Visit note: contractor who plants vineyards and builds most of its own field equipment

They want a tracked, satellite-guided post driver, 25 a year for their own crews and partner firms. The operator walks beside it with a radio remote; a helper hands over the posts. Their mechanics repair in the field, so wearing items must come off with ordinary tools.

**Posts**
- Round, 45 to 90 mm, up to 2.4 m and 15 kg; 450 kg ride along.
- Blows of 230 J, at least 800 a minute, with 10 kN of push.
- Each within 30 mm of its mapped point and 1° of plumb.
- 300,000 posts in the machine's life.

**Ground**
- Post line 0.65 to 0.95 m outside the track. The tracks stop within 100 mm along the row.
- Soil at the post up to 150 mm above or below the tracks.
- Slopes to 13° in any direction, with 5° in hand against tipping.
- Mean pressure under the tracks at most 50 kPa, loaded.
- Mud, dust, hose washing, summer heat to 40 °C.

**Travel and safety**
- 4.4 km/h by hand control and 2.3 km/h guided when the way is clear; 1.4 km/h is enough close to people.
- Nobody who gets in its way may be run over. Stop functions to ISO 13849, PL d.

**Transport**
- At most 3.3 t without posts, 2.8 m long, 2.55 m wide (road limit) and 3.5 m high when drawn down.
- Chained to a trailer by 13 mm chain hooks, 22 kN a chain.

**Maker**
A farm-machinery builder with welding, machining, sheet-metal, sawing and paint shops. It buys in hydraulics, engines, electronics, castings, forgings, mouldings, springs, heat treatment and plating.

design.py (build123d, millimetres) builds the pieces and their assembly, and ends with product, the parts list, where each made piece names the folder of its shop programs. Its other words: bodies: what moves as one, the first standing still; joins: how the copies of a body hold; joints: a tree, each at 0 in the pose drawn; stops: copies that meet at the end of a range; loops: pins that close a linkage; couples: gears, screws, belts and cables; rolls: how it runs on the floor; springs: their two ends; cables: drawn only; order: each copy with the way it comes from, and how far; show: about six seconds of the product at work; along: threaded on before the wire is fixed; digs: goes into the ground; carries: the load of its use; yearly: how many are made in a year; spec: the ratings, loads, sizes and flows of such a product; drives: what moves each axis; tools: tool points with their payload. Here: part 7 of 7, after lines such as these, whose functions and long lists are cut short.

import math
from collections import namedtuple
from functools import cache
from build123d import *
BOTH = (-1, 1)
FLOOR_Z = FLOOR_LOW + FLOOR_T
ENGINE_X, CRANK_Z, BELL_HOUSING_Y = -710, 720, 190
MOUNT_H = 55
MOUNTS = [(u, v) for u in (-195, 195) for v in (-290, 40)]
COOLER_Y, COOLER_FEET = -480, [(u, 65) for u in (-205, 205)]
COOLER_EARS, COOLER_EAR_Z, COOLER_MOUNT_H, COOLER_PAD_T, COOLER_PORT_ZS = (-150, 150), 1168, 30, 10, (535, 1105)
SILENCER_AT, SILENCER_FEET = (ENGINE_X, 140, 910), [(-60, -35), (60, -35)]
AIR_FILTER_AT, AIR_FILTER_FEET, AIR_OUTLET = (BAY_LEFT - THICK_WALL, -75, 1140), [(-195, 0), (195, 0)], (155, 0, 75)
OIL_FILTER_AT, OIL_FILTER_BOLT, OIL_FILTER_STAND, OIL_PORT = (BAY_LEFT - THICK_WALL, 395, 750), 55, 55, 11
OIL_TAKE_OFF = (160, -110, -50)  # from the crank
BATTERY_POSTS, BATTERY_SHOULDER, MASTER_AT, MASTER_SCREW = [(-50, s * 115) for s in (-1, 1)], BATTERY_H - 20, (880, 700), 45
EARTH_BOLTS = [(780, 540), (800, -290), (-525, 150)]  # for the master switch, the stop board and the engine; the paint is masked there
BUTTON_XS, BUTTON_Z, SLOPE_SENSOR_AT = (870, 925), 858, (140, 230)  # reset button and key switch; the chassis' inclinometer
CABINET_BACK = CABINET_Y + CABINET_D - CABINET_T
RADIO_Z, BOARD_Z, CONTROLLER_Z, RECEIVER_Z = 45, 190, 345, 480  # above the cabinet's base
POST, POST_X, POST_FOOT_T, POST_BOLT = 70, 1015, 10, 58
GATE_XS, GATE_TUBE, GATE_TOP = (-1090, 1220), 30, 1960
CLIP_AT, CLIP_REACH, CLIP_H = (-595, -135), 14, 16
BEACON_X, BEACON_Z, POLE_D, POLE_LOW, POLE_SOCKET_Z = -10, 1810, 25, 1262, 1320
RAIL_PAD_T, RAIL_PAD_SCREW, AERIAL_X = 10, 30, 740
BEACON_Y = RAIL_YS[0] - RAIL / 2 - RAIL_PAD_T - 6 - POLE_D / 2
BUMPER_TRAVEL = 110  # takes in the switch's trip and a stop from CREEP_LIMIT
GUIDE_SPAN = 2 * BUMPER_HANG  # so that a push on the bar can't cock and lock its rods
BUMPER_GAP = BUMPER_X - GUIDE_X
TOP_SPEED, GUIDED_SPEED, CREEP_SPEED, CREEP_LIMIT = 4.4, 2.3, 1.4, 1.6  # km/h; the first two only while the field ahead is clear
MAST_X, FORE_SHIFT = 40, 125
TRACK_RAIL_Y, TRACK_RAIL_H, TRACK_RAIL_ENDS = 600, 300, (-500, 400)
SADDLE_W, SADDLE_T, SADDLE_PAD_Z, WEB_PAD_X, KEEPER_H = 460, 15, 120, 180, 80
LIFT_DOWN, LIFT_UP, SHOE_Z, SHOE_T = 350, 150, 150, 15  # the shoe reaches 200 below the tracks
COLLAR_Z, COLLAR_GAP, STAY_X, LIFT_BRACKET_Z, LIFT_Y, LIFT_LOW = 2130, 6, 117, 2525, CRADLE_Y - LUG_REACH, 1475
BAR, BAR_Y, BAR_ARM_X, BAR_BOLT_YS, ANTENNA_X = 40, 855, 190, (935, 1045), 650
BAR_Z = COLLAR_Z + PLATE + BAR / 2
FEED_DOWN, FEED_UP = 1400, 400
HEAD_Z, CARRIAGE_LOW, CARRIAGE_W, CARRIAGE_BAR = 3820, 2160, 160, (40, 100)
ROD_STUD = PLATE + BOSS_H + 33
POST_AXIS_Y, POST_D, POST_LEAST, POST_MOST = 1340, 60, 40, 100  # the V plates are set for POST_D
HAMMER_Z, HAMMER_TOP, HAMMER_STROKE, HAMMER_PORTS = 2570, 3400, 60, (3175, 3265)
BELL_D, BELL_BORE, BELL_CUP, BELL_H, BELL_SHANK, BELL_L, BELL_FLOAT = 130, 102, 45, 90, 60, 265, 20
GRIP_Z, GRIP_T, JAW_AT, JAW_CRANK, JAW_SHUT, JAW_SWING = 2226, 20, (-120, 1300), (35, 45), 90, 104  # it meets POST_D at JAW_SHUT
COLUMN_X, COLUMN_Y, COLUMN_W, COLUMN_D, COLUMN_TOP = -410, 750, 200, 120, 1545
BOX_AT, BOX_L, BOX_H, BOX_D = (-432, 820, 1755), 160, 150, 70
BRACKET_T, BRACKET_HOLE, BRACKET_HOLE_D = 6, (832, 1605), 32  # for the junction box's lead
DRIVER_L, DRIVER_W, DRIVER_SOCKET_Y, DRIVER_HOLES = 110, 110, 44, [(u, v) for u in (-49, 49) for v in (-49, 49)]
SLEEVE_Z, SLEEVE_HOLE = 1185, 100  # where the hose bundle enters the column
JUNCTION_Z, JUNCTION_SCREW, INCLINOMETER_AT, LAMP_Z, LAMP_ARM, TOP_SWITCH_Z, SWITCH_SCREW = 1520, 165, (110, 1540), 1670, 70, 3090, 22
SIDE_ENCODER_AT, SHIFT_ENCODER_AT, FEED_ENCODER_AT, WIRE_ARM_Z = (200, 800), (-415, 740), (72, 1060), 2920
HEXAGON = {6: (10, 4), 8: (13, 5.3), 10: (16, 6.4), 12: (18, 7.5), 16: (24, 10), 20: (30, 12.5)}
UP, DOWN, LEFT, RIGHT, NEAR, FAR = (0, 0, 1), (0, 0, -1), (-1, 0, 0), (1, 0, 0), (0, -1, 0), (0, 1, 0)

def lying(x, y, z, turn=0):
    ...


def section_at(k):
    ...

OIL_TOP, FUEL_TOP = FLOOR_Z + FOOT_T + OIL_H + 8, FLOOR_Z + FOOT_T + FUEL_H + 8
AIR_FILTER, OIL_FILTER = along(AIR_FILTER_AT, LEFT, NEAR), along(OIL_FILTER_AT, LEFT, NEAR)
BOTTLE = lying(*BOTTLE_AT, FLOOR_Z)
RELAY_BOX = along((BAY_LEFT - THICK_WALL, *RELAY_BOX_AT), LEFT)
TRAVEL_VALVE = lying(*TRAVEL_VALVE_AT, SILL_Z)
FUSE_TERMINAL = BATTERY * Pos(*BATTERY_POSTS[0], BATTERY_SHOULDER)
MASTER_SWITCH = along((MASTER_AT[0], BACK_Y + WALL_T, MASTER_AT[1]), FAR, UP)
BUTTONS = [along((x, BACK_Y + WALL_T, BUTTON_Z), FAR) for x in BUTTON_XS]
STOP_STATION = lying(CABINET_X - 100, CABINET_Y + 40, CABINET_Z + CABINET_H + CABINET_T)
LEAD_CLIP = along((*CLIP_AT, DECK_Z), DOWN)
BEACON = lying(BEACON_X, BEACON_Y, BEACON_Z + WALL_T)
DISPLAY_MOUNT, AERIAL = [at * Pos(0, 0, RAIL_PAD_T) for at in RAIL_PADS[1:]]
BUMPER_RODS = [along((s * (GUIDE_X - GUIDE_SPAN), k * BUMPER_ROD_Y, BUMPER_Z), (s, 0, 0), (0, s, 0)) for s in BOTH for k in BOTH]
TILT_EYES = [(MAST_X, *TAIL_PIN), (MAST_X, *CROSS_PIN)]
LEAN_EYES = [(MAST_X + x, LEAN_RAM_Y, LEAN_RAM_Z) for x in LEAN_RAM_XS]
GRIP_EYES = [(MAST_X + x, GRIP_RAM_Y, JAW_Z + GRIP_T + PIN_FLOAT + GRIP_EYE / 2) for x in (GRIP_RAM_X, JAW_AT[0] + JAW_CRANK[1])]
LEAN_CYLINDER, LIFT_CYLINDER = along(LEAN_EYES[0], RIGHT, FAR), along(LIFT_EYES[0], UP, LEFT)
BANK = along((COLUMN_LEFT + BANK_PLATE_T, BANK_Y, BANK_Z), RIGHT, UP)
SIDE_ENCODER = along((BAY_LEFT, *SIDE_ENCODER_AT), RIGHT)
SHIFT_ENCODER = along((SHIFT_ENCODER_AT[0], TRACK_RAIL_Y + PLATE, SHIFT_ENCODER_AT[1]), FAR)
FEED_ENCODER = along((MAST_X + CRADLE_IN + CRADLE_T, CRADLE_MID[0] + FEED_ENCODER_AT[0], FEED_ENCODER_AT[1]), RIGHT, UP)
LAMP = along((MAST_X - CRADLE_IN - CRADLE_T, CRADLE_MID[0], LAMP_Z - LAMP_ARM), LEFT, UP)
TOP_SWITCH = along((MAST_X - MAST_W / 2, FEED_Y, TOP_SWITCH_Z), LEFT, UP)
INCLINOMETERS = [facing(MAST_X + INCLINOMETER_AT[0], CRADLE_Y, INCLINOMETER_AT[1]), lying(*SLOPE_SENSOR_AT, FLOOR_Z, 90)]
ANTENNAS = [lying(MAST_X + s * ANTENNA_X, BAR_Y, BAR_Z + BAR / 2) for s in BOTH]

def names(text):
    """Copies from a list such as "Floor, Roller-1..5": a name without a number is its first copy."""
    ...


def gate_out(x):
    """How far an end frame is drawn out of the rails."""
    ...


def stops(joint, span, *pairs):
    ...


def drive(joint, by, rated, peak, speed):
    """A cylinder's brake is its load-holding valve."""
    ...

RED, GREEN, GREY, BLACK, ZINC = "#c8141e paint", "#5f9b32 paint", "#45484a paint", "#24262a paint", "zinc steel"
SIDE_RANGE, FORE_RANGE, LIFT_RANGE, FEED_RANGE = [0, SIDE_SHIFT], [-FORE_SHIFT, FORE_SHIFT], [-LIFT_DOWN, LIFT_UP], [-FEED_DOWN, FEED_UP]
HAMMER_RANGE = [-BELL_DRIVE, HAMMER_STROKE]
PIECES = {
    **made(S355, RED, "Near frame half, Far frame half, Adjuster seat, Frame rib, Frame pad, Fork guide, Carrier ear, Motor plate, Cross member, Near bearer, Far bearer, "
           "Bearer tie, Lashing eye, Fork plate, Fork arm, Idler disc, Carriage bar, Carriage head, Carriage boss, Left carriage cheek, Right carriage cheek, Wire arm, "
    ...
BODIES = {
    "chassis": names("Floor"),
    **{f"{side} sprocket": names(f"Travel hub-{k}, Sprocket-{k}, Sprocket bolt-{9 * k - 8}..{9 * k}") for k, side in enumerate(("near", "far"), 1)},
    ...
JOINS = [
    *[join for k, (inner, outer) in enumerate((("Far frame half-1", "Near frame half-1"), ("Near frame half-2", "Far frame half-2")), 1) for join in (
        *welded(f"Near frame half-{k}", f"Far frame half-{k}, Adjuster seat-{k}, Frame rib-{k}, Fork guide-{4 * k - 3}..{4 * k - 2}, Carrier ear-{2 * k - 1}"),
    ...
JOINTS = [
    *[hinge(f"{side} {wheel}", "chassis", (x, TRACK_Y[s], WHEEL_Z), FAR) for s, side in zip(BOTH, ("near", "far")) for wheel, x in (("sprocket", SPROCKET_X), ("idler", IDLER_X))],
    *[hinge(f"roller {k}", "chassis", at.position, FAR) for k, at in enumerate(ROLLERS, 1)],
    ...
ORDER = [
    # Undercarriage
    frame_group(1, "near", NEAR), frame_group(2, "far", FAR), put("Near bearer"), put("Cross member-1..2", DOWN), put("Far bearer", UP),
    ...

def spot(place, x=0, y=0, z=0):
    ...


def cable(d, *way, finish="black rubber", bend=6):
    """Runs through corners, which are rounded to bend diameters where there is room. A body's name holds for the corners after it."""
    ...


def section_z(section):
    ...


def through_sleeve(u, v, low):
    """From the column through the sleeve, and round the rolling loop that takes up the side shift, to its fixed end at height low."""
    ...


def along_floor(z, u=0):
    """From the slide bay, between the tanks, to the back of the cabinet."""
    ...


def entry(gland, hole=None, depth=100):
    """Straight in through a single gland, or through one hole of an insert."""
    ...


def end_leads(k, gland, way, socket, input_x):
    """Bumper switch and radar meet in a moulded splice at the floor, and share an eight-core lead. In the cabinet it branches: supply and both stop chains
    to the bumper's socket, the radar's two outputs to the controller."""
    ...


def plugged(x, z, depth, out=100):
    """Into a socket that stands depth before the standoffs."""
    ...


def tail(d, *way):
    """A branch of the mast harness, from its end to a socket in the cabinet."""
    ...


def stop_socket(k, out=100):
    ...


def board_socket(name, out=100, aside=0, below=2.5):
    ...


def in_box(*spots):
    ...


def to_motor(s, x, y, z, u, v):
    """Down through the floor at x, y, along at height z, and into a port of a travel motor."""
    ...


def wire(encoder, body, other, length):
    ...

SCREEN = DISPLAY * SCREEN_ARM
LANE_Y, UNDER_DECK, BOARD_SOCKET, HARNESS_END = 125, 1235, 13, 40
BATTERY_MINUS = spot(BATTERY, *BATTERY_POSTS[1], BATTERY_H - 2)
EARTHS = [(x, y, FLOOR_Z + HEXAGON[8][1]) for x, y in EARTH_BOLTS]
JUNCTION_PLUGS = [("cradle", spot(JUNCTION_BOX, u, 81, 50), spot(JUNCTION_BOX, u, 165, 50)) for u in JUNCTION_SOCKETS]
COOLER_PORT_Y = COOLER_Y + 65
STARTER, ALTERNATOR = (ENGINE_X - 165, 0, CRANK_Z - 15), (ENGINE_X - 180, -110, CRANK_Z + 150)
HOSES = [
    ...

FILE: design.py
    # Coolant, air, engine oil, exhaust and fuel
    cable(30, (-830, COOLER_PORT_Y, COOLER_PORT_ZS[1]), (-835, -230, 1115), (-835, -230, 1010)),
    cable(30, (-830, COOLER_PORT_Y, COOLER_PORT_ZS[0]), (-830, -395, COOLER_PORT_ZS[0]), (-835, -325, 505), (-838, -145, 500), (-838, -145, 630)),
    cable(10, (-800, COOLER_Y + 22, 1146), (-800, -400, 1146), (-965, -340, 1146), (-965, 280, 780), spot(BOTTLE, -28, 0, 305), spot(BOTTLE, -28, 0, 235)),
    cable(40, spot(AIR_FILTER, AIR_OUTLET[0], -45, AIR_OUTLET[2]), (-572, AIR_FILTER_AT[1] - AIR_OUTLET[0], 1007)),
    *[cable(14, (ENGINE_X + OIL_TAKE_OFF[0], OIL_TAKE_OFF[1] + 45, z), (ENGINE_X + OIL_TAKE_OFF[0], -10, z), (-515, 60, z + 10), (-513, 150, OIL_FILTER_AT[2] + s * OIL_PORT + 8),
            spot(OIL_FILTER, 110, s * OIL_PORT + 8, OIL_FILTER_STAND), spot(OIL_FILTER, 38, s * OIL_PORT, OIL_FILTER_STAND))
      for s in BOTH for z in [CRANK_Z + OIL_TAKE_OFF[2] + s * OIL_PORT]],
    cable(40, (-835, 40, 990), spot(lying(*SILENCER_AT), -125, -30, 90), finish="stainless steel"),
    cable(42, spot(lying(*SILENCER_AT), -230, 45, 90), (-POST_X - POST / 2 - 10, SILENCER_AT[1] + 45, SILENCER_AT[2] + 90), finish="stainless steel"),
    *[cable(10, (360, 250 + 10 * s, FUEL_TOP + 18), (292, 250 + 10 * s, FUEL_TOP + 18), (292, 250 + 10 * s, 600 - 6 * s), (292, LANE_Y - 20, 600 - 6 * s), (-485, LANE_Y - 20, 600 - 6 * s),
            (-490, 30, 760 + 10 * s), (-545, 10, 800 + 15 * s), (-545, -60, 800 + 15 * s)) for s in BOTH],
]

LEADS = [
    # Battery: fused leads to starter and stop board; the minus post goes to the floor through the master switch; earths of board and engine
    cable(12, spot(FUSE_TERMINAL, z=40), (780, -135, 760), (690, -100, 760), (690, 30, 580), (685, LANE_Y + 5, 575), (230, LANE_Y + 5, 520), (-380, 110, 510), (-930, 110, 505), (-930, 110, 705),
          (-875, 60, 705), STARTER, finish="red rubber"),
    cable(5.5, spot(FUSE_TERMINAL, 30, 0, 40), (810, -135, 730), (765, -200, 730), (765, -200, 529), *entry(0, 1),
          *board_socket("Battery", aside=-7, below=0), finish="red rubber"),
    cable(12, BATTERY_MINUS, (780, 95, 730), (945, 110, 730), (945, 380, 700), (1015, 440, 700), (1015, 500, 700), spot(MASTER_SWITCH, 0, 35, 25)),
    cable(12, spot(MASTER_SWITCH, 0, -35, 25), (EARTHS[0][0], 500, MASTER_AT[1]), (*EARTH_BOLTS[0], 600), EARTHS[0]),
    cable(5.5, EARTHS[1], (*EARTH_BOLTS[1], 523), *entry(0, 0, 90), *board_socket("Battery", 90, -7, 7.5)),
    cable(10, EARTHS[2], (*EARTH_BOLTS[2], 560), (-520, 100, 640), (-515, 40, 620), (ENGINE_X + MOUNTS[3][0], MOUNTS[3][1], FLOOR_Z + MOUNT_H + 14 + HEXAGON[10][1])),
    # The alternator charges through the starter's terminal, and is earthed by the engine
    cable(8, ALTERNATOR, (ALTERNATOR[0], -60, ALTERNATOR[2]), (-925, -30, 760), (-925, 50, 719), (STARTER[0], 50, 719), (STARTER[0], 0, STARTER[2] + 14), finish="red rubber"),
    # Relay box: fed from the starter's terminal; a loom to starter solenoid, glow plugs and stop solenoid; its coils from the controller
    cable(8, (STARTER[0], 0, STARTER[2] - 14), (STARTER[0], 60, 691), (-915, 128, 691), (-915, 128, 497), (-575, 128, 497), (-575, 220, 497), spot(RELAY_BOX, -15, 0, 117),
          spot(RELAY_BOX, -15, 0, 55), finish="red rubber"),
    cable(10, spot(RELAY_BOX, 0, -8, 55), spot(RELAY_BOX, 0, -8, 105), (-563, 235, 880), (-563, 55, 880), (ENGINE_X + 95, 55, 880)),
    cable(6, spot(RELAY_BOX, 15, 0, 55), spot(RELAY_BOX, 15, 0, 85), (-543, 250, 608), (-490, 140, 608), (-150, LANE_Y + 15, 608), (230, LANE_Y + 15, 567),
          *along_floor(567, 8), *entry(0, 2), *plugged(-20, CONTROLLER_Z + 20, 55, 130)),
    # Cabinet: control rail and the valve rail's state to the controller, which feeds the receiver; the radio's bus; radio, speed monitor and stop station to their sockets
    cable(6, *board_socket("Control")[::-1], *plugged(-25, CONTROLLER_Z, 55)),
    cable(4, *board_socket("Status", 80)[::-1], *plugged(12, CONTROLLER_Z, 55, 80)),
    cable(6, *plugged(25, CONTROLLER_Z + 20, 55)[::-1], *plugged(15, RECEIVER_Z, 50)),
    cable(5, *plugged(-15, RADIO_Z, 45, 160)[::-1], *plugged(-12, CONTROLLER_Z - 20, 55, 160)),
    cable(6, *stop_socket(2)[::-1], *plugged(10, RADIO_Z, 45)),
    cable(6, *stop_socket(5, 90)[::-1], *plugged(0, CONTROLLER_Z, 55, 90)),
    cable(6, spot(STOP_STATION, 0, 10, 24), spot(STOP_STATION, 0, 10, -70), (760, CABINET_BACK - 150, 850), *stop_socket(0, 130)),
    # Chassis
    cable(10, (ENGINE_X + 95, 30, 880), (-490, 30, 880), (-478, 75, 760), (-488, 70, 620), (-380, LANE_Y + 15, 620), (-150, LANE_Y + 15, 620), (230, LANE_Y + 15, 555),
          *along_floor(555, -6), *entry(0), *plugged(-30, CONTROLLER_Z - 20, 55, 120)),
    cable(10, spot(TRAVEL_VALVE, 70, -20, 55), (-215, -435, 685), (-215, -250, 685), (-215, -120, 595), (-215, 30, 595), (0, LANE_Y - 10, 545), *along_floor(540, 6),
          *entry(1), *board_socket("Travel valve", 120)),
    cable(6, spot(TRAVEL_VALVE, 70, 20, 55), (-224, -395, 685), (-224, -250, 685), (-224, -120, 595), (-224, 34, 595), (0, LANE_Y - 1, 545), *along_floor(547),
          *entry(0, 3), *plugged(-36, CONTROLLER_Z + 20, 55, 140)),
    cable(5, (400, 250, FUEL_TOP + 30), (400, 250, FUEL_TOP + 70), (690, 140, FUEL_TOP + 70), (690, -220, FUEL_TOP + 70), *entry(2, 5), *plugged(30, CONTROLLER_Z - 20, 55, 120)),
    cable(5, spot(SIDE_ENCODER, z=86), (-344, 200, 800), (-344, 200, 640), (0, LANE_Y + 25, 640), (230, LANE_Y, 510), *along_floor(510, -9), *entry(0, 5),
          *plugged(0, CONTROLLER_Z - 20, 55)),
    *[cable(5, *plugged(18 + 6 * s, CONTROLLER_Z - 20, 55, 110)[::-1], *entry(1, hole)[::-1], *along_floor(553 + 3 * s, 3 * s)[::-1], (0, LANE_Y + 3 * s, 560),
            (-240 + 3 * s, 40, 580), (-240 + 3 * s, -110 - 28 * s, 580), (-360, -110 - 28 * s, 580), *to_motor(s, -360, -110 - 28 * s, 330, 36 * s, 27))
      for s, hole in zip(BOTH, (3, 2))],  # speed sensors
    cable(5, spot(INCLINOMETERS[1], z=38), spot(INCLINOMETERS[1], z=95), (200, LANE_Y + 10, 570), *along_floor(570, 9), *entry(1, 1), *plugged(-6, CONTROLLER_Z - 20, 55, 110)),
    *[cable(5, spot(at, z=-40), spot(at, z=-62 - 8 * k), (944 - 8 * k, 413 - 8 * k, BUTTON_Z - 60 * k), (944 - 8 * k, 413 - 8 * k, 515), (944 - 8 * k, -220, 515),
            *entry(1, 5 - k, 110), *board_socket(name, 110, below=5)) for k, (at, name) in enumerate(zip(BUTTONS, ("Reset", "Key")))],
    *end_leads(0, (0, 4), [(-940, 95, 490), (-500, 95, 497), (-400, 95, 497), (230, LANE_Y, 505), *along_floor(518)], stop_socket(1), -36),
    *end_leads(1, (1, 0), [(990, -220, 510)], stop_socket(3, 120), 24),
    cable(6, spot(BEACON, z=96), (BEACON_X, BEACON_Y, 1190), (BEACON_X, -575, 1190), (BEACON_X + 30, -560, UNDER_DECK), (230, -450, UNDER_DECK), (726, -280, UNDER_DECK),
          *entry(2, 2), *board_socket("Lamps", 140)),
    cable(6, spot(SCREEN, 60, 40, 30), spot(SCREEN, 60, 40, -30), (-680, 250, 1380), (-590, 260, 1330), (-590, 260, UNDER_DECK),
          *[spot(LEAD_CLIP, CLIP_REACH, v, CLIP_H / 2) for v in (-80, 0, 80)], (-400, -560, UNDER_DECK + 10),
          (300, -500, UNDER_DECK + 10), (734, -280, UNDER_DECK), *entry(2, 1), *plugged(0, CONTROLLER_Z + 20, 55)),
    cable(5, spot(AERIAL, 0, 13, 20), spot(AERIAL, 0, 45, 20), (AERIAL_X, 310, 1195), (AERIAL_X, -280, 1195), *entry(2, 0), *plugged(0, RADIO_Z + 8, 45, 170)),
    # The mast harness: in the cabinet it branches to the valve rail, its stop socket, the lamp rail and the bus
    cable(14, *in_box((25, -72, 42)), (-474, 795, 1620), (-466, 818, 1575), (-466, 818, 1400), (COLUMN_X - 24, 835, 1300), (COLUMN_X - 24, 835, SLEEVE_Z + 8),
          *through_sleeve(-24, 8, 960), (-345, 390, 960), (-345, 390, 630), (90, 330, 530), (90, LANE_Y, 530), *along_floor(527, 6), *entry(2, depth=HARNESS_END)),
    tail(7, *board_socket("Valve bank")), tail(5, *stop_socket(4, 110)), tail(5, *board_socket("Lamps", 150)), tail(5, *plugged(36, CONTROLLER_Z, 55, 140)),
    # In the control box it branches to the driver board's supply and bus, and to the stop button
    cable(5, *in_box((25, -75, 44), (25, -25, 47), (-48, 0, 47), (-48, 0, 27))), cable(4, *in_box((28, -75, 42), (28, -35, 44), (48, 0, 44), (48, 0, 27))),
    cable(4, *in_box((22, -75, 40), (22, -20, 38), (0, 20, 38), (0, 20, BOX_D - 14))),
    *[cable(5, *in_box((35 - 22 * n, DRIVER_SOCKET_Y * s, 26), (35 - 22 * n, 37 * s, 44 + 2 * n), (150 + 6 * n, 29 * s, 34 + 4 * n)), (-398 + 6 * n, 670 - 6 * n, BOX_AT[2] + 29 * s),
            (-398 + 6 * n, 934 + 6 * s, BOX_AT[2] + 29 * s), (-398 + 6 * n, 934 + 6 * s, section_z(5 + 2 * s - n)), spot(BANK, section_at(5 + 2 * s - n), 85, 85))
      for s in BOTH for n in range(4)],
    # Shift encoder and junction box come in by the other gland, and are spliced into the harness
    cable(6, *in_box((-25, -75, 42), (-25, -48, 52), (25, -48, 52), (25, -75, 42))),
    cable(5, *in_box((-25, -72, 48)), (-480, 845, 1620), (-480, 838, 1575), (-485, 850, 1100), (-485, 915, 1030), "beam", (-480, 915, SHIFT_ENCODER_AT[1]),
          spot(SHIFT_ENCODER, z=150), spot(SHIFT_ENCODER, z=86)),
    cable(10, *JUNCTION_PLUGS[2], (265, 860, 1700), (30, 850, 1740), (-160, 860, 1700), "saddle", (-290, 700, 1660), (-395, 740, 1700), (-395, 860, 1700), (-395, *BRACKET_HOLE),
          (-471, *BRACKET_HOLE), *in_box((-25, -110, 39), (-25, -72, 39))),
    # Each sensor and the lamp has its own socket in the junction box
    cable(5, *JUNCTION_PLUGS[0], (345, 930, 1380), (350, 1135, 1300), spot(FEED_ENCODER, z=125), spot(FEED_ENCODER, z=86)),
    cable(5, *JUNCTION_PLUGS[1], (150, LIFT_Y - 5, 1490), (120, LIFT_Y, LIFT_LOW + 45), spot(LIFT_CYLINDER, -30, 0, 45)),
    cable(5, *JUNCTION_PLUGS[3], (150, 890, INCLINOMETER_AT[1]), spot(INCLINOMETERS[0], z=38)),
    cable(6, *JUNCTION_PLUGS[4], (220, 900, 1690), (40, 860, 1700), (-197, 940, LAMP_Z), spot(LAMP, LAMP_ARM, -30, 62)),
    cable(16, *JUNCTION_PLUGS[5], (250, 870, 1775), (-150, 870, 1775), (-200, 1000, 1790), (-215, 1110, 1950), "mast", (-285, 1110, 2160), (-215, 1100, 2440),
          spot(TOP_SWITCH, z=76), spot(TOP_SWITCH, z=30)),  # in corrugated conduit
    cable(19, "mast", spot(TOP_SWITCH, z=30), spot(TOP_SWITCH, z=78), spot(TOP_SWITCH, -70, 0, 80), finish=ZINC),  # the conduit's elbow
    # An unbroken coaxial lead from each antenna to the receiver
    *[cable(5, "cradle", spot(at, -25 * s, 25, 66), (MAST_X + s * (ANTENNA_X - 30), BAR_Y + 45, BAR_Z + 20), (MAST_X + s * (ANTENNA_X - 40), BAR_Y + 50, BAR_Z - 60),
            (MAST_X + s * (ANTENNA_X - 60), BAR_Y, BAR_Z - 60), (MAST_X + s * (ANTENNA_X - 60), BAR_Y, BAR_Z + 5), (140 + 3 * s, BAR_Y, BAR_Z + 5), (140 + 3 * s, BAR_Y, 2080),
            (-60, 790 + 3 * s, 1860), "saddle", (-230, 760 + 3 * s, 1960), (-371, 825 + 4 * s, 1900), (-371, 825 + 4 * s, 1400), (COLUMN_X + 24.5 + 2.5 * s, 830, SLEEVE_Z + 9 - 3 * s),
            *through_sleeve(24.5 + 2.5 * s, 9 - 3 * s, 992), (-365 + 3 * s, 370, 992), (-365 + 3 * s, 370, 650), (80, 315, 545 + 3 * s), (80, LANE_Y + 8, 545 + 3 * s),
            (705, LANE_Y + 8, 545 + 3 * s), (705 + 3 * s, -200, 590), *entry(2, hole), *plugged(-10 + 5 * s, RECEIVER_Z, 50, 115))
      for s, at, hole in zip(BOTH, ANTENNAS, (3, 4))],
    wire(SIDE_ENCODER, "chassis", "beam", TRACK_RAIL_Y - SIDE_ENCODER_AT[0]),
    wire(SHIFT_ENCODER, "beam", "saddle", MAST_X - SADDLE_W / 2 - SHIFT_ENCODER_AT[0]),
    wire(FEED_ENCODER, "cradle", "carriage", WIRE_ARM_Z - FEED_ENCODER_AT[1]),
]

product = {
    "name": "Tracked vineyard post driver",
    "yearly": 25,
    "pieces": PIECES, "bodies": BODIES, "joins": JOINS, "joints": JOINTS, "order": ORDER,
    # Oil: the diesel turns a tandem pump, 2 x 37 L/min at 15 MPa. Each half drives a track, at 2.3 or 4.4 km/h; what the tracks don't take
    # goes on to the bank. Port reliefs hold each cylinder to its peak figure, and the feed to 10 kN.
    # It never travels unattended: it follows the radio's lever, or closes on the next mapped point at the low speed while the operator, who walks beside it,
    # holds the radio's enabling button. The bumpers keep feet and legs from the tracks; the end frames and the posts overhang them, in the operator's sight.
    # The bumpers are rated for creep only. Under lever and guidance alike, the controller gives more than CREEP_SPEED, or the speed pilot, only while both outputs
    # of the leading radar are on. An echo in its field, a covered or failed radar or a broken lead turns them off: the tracks slow to creep in 0.5 s, and stay there
    # until they have run RADAR_FIELD with the field clear. It also creeps for the first 0.5 m of every move, and in turns of under 5 m radius.
    # The speed monitor reads both speed sensors, and opens the stop chains if a track exceeds CREEP_LIMIT when it should creep; it allows 0.7 s for slowing.
    # Source: 12 V 74 Ah battery and 55 A alternator, fused at the plus post, with the master switch in the minus lead and the floor as return.
    # Charging: 14 V 55 A, by 10 mm2 from the alternator to the starter's terminal.
    # Rails: starter, 12 V 200 A, by the red 35 mm2 lead. From its terminal by 10 mm2 to the relay box: starter solenoid 50 A, glow plugs 40 A, stop solenoid 30 A.
    # By 6 mm2 to the stop board: bank 12 V 7.5 A and travel valve 12 V 10 A through its relays; control 12 V 5 A and lamps 12 V 5 A through the key switch.
    # The travel valve's rail feeds both dump valves, both sections and the speed pilot, 1.5 A a coil.
    # Travel motors, whose spring brakes the oil releases: travel valve, with one lead to its rail and one to the controller's bus; a speed sensor each.
    # Seven cylinders and hammer: a section of the bank each, 1.5 A a coil; bank rail and CAN in the mast harness. On the driver board a coil's current passes a
    # high-side switch, its own low-side switch and a shunt, so no one earth fault or shorted switch starts a move. The board tests for both every 50 ms;
    # on a fault it opens all its switches, and the controller drops the dump valves.
    # Side encoder and the chassis' inclinometer: CAN leads to the controller. Shift encoder: lead to the control box. Feed encoder, the lift cylinder's sensor,
    # the cradle's inclinometer, top switch and work lamp: leads to the junction box, which joins the mast harness at the control box.
    # Both antennas and the radio's aerial: coaxial leads to receiver and radio.
    # Radars, 0.25 A each: control rail from the bumpers' sockets, and two outputs each to safe inputs of the controller, all in the bumpers' leads.
    # Stop chains: two channels run in series through six sockets of the stop board: both stop buttons, both bumper switches, radio and speed monitor. Opening one drops
    # a self-holding, force-guided relay: the pump is dumped, all spools centre, the brakes close and the holding valves lock the cylinders. Only a new press of
    # the reset button pulls the relays in again, and only if both had dropped. The controller reads the rail, and clears its commands when it falls.
    # Engine sensors, the relay box's coils, fuel sender and display: leads to the controller. Beacon: lamp rail. The fan is on the engine's water pump.
    # Leads are drawn as whole cables, without their cores and plugs
    "cables": HOSES + LEADS,
    "stops": [
        *stops("side shift", SIDE_RANGE, "Side rod, Side barrel"), *stops("fore-aft shift", FORE_RANGE, "Shift rod, Shift barrel"),
        *stops("mast lift", LIFT_RANGE, "Lift rod, Lift barrel"), *stops("feed", FEED_RANGE, "Feed rod, Feed barrel"),
        *stops("hammer", HAMMER_RANGE, "Hammer piston, Hammer"), *stops("bell", [0, BELL_FLOAT], "Bell, Bell pin", "Bell, Hammer"),
        *stops("left gate", [-gate_out(GATE_XS[0])], "Left upright-1, Near rail"), *stops("right gate", [-gate_out(GATE_XS[1])], "Right upright-1, Near rail"),
        *stops("left bumper", [0, BUMPER_TRAVEL], "Pin washer-9, Slotted guide-1", "Bumper rod-1, Bumper guide-1"),
        *stops("right bumper", [0, BUMPER_TRAVEL], "Pin washer-11, Slotted guide-3", "Bumper rod-3, Bumper guide-2"),
    ],
    "loops": [{"between": ["tilt rod", "yoke"], "at": list(TILT_EYES[1]), "axis": list(RIGHT)},
              {"between": ["lean rod", "cradle"], "at": list(LEAN_EYES[1]), "axis": list(FAR)},
              {"between": ["grip rod", "jaw"], "at": list(GRIP_EYES[1]), "axis": list(UP)}],
    "couples": [{"follows": f"{side} idler", "drive": f"{side} sprocket", "between": names(f"Idler disc-{k}, Sprocket-{k}"), "belt": f"Track belt-{k}"}
                for k, side in enumerate(("near", "far"), 1)],
    "springs": [{"copy": f"Bumper spring-{k}", "from": ["chassis", list((at * Pos(0, 0, GUIDE_SPAN)).position)],
                 "to": ["left bumper" if k < 3 else "right bumper", list((at * Pos(0, 0, GUIDE_SPAN + BUMPER_GAP)).position)]} for k, at in enumerate(BUMPER_RODS, 1)],
    # Rated is what the weaker side of a cylinder gives at 15 MPa, or less; peak is its stronger side, or its port relief.
    # Load chart, about the far rollers' edge, with the rack empty, the mast raised and a post in the gripper; the slope falls toward the mast:
    #   slope, degrees   most side shift   most outward tilt   it then tips at   with the mast square   with the mast 15 degrees out
    #          3               500                15                 8.6                13.0                      8.6
    #          5               500                10                10.0                13.0                      8.6
    #         11               250                 5                16.3                17.8                     13.6
    #         15               125                 0                20.0                20.0                     16.1
    # So no tilt overturns it within the chart's slope and shift. From both inclinometers and the side encoder the controller holds shift and tilt to the chart,
    # with 5 degrees in hand. Beyond it only inward moves are allowed, and a hand lever that shifts or tilts further out drops the dump valves.
    "drives": [
        drive("near sprocket", "Travel motor-1, Travel hub-1", 1500, 1800, 400), drive("far sprocket", "Travel motor-2, Travel hub-2", 1500, 1800, 400),
        drive("side shift", "Side barrel, Side rod", 29000, 29000, 100), drive("fore-aft shift", "Shift barrel, Shift rod", 18000, 20000, 80),
        drive("side tilt", "Tilt barrel, Tilt rod", 12000, 14000, 5), drive("fore-aft tilt", "Lean barrel, Lean rod", 8000, 10000, 5),
        drive("mast lift", "Lift barrel, Lift rod", 18000, 29000, 150), drive("feed", "Feed barrel, Feed rod", 10000, 10000, 400),
        drive("hammer", "Hammer, Hammer piston", 3800, 3900, 2400), drive("gripper", "Grip barrel, Grip rod", 170, 250, 90),
    ],

    "tools": [{"on": "Gripper plate-1", "at": [MAST_X, POST_AXIS_Y, GRIP_Z], "payload_kg": 15}],
    "carries": [{"on": names("Bunk-1..2"), "newtons": 4500}],
    "rolls": {"along": list(RIGHT), "driven_by": "near sprocket",
              "wheels": [["near sprocket", "Sprocket-1"], ["far sprocket", "Sprocket-2"]]},
    "digs": ["Guide shoe-1"],
    "show": [
        {"move": {"near sprocket": 240, "feed": FEED_UP}, "seconds": 1.2},
        {"move": {"side shift": 300, "fore-aft shift": 80, "side tilt": 6, "fore-aft tilt": -6}, "seconds": 1.2},
        {"move": {"side tilt": 0, "fore-aft tilt": 0, "mast lift": -SHOE_Z, "gripper": JAW_SHUT, "bell": BELL_FLOAT}, "seconds": 1},
        *[{"move": {"feed": FEED_UP - 225 * k, "hammer": HAMMER_STROKE * (k % 2)}, "seconds": 0.2, "steady": True} for k in range(1, 9)],
        {"move": {"gripper": 0, "mast lift": 0, "feed": 0, "bell": 0}, "seconds": 0.8},
        {"move": {"side shift": 0, "fore-aft shift": 0}, "seconds": 0.7},
    ],
    "spec": {"grams": 2800000, "volts": 12, "size": [None, None, HEAD_Z + ROD_STUD],
             "travel_km_h": {"by lever, field clear": TOP_SPEED, "guided, field clear": GUIDED_SPEED, "guarded by the bumpers": CREEP_SPEED},
             "work": [{"drive": "feed", "by": "fluid", "out": "feed", "travel": FEED_DOWN + FEED_UP, "newtons": 7000, "rated": 10000}]},
}
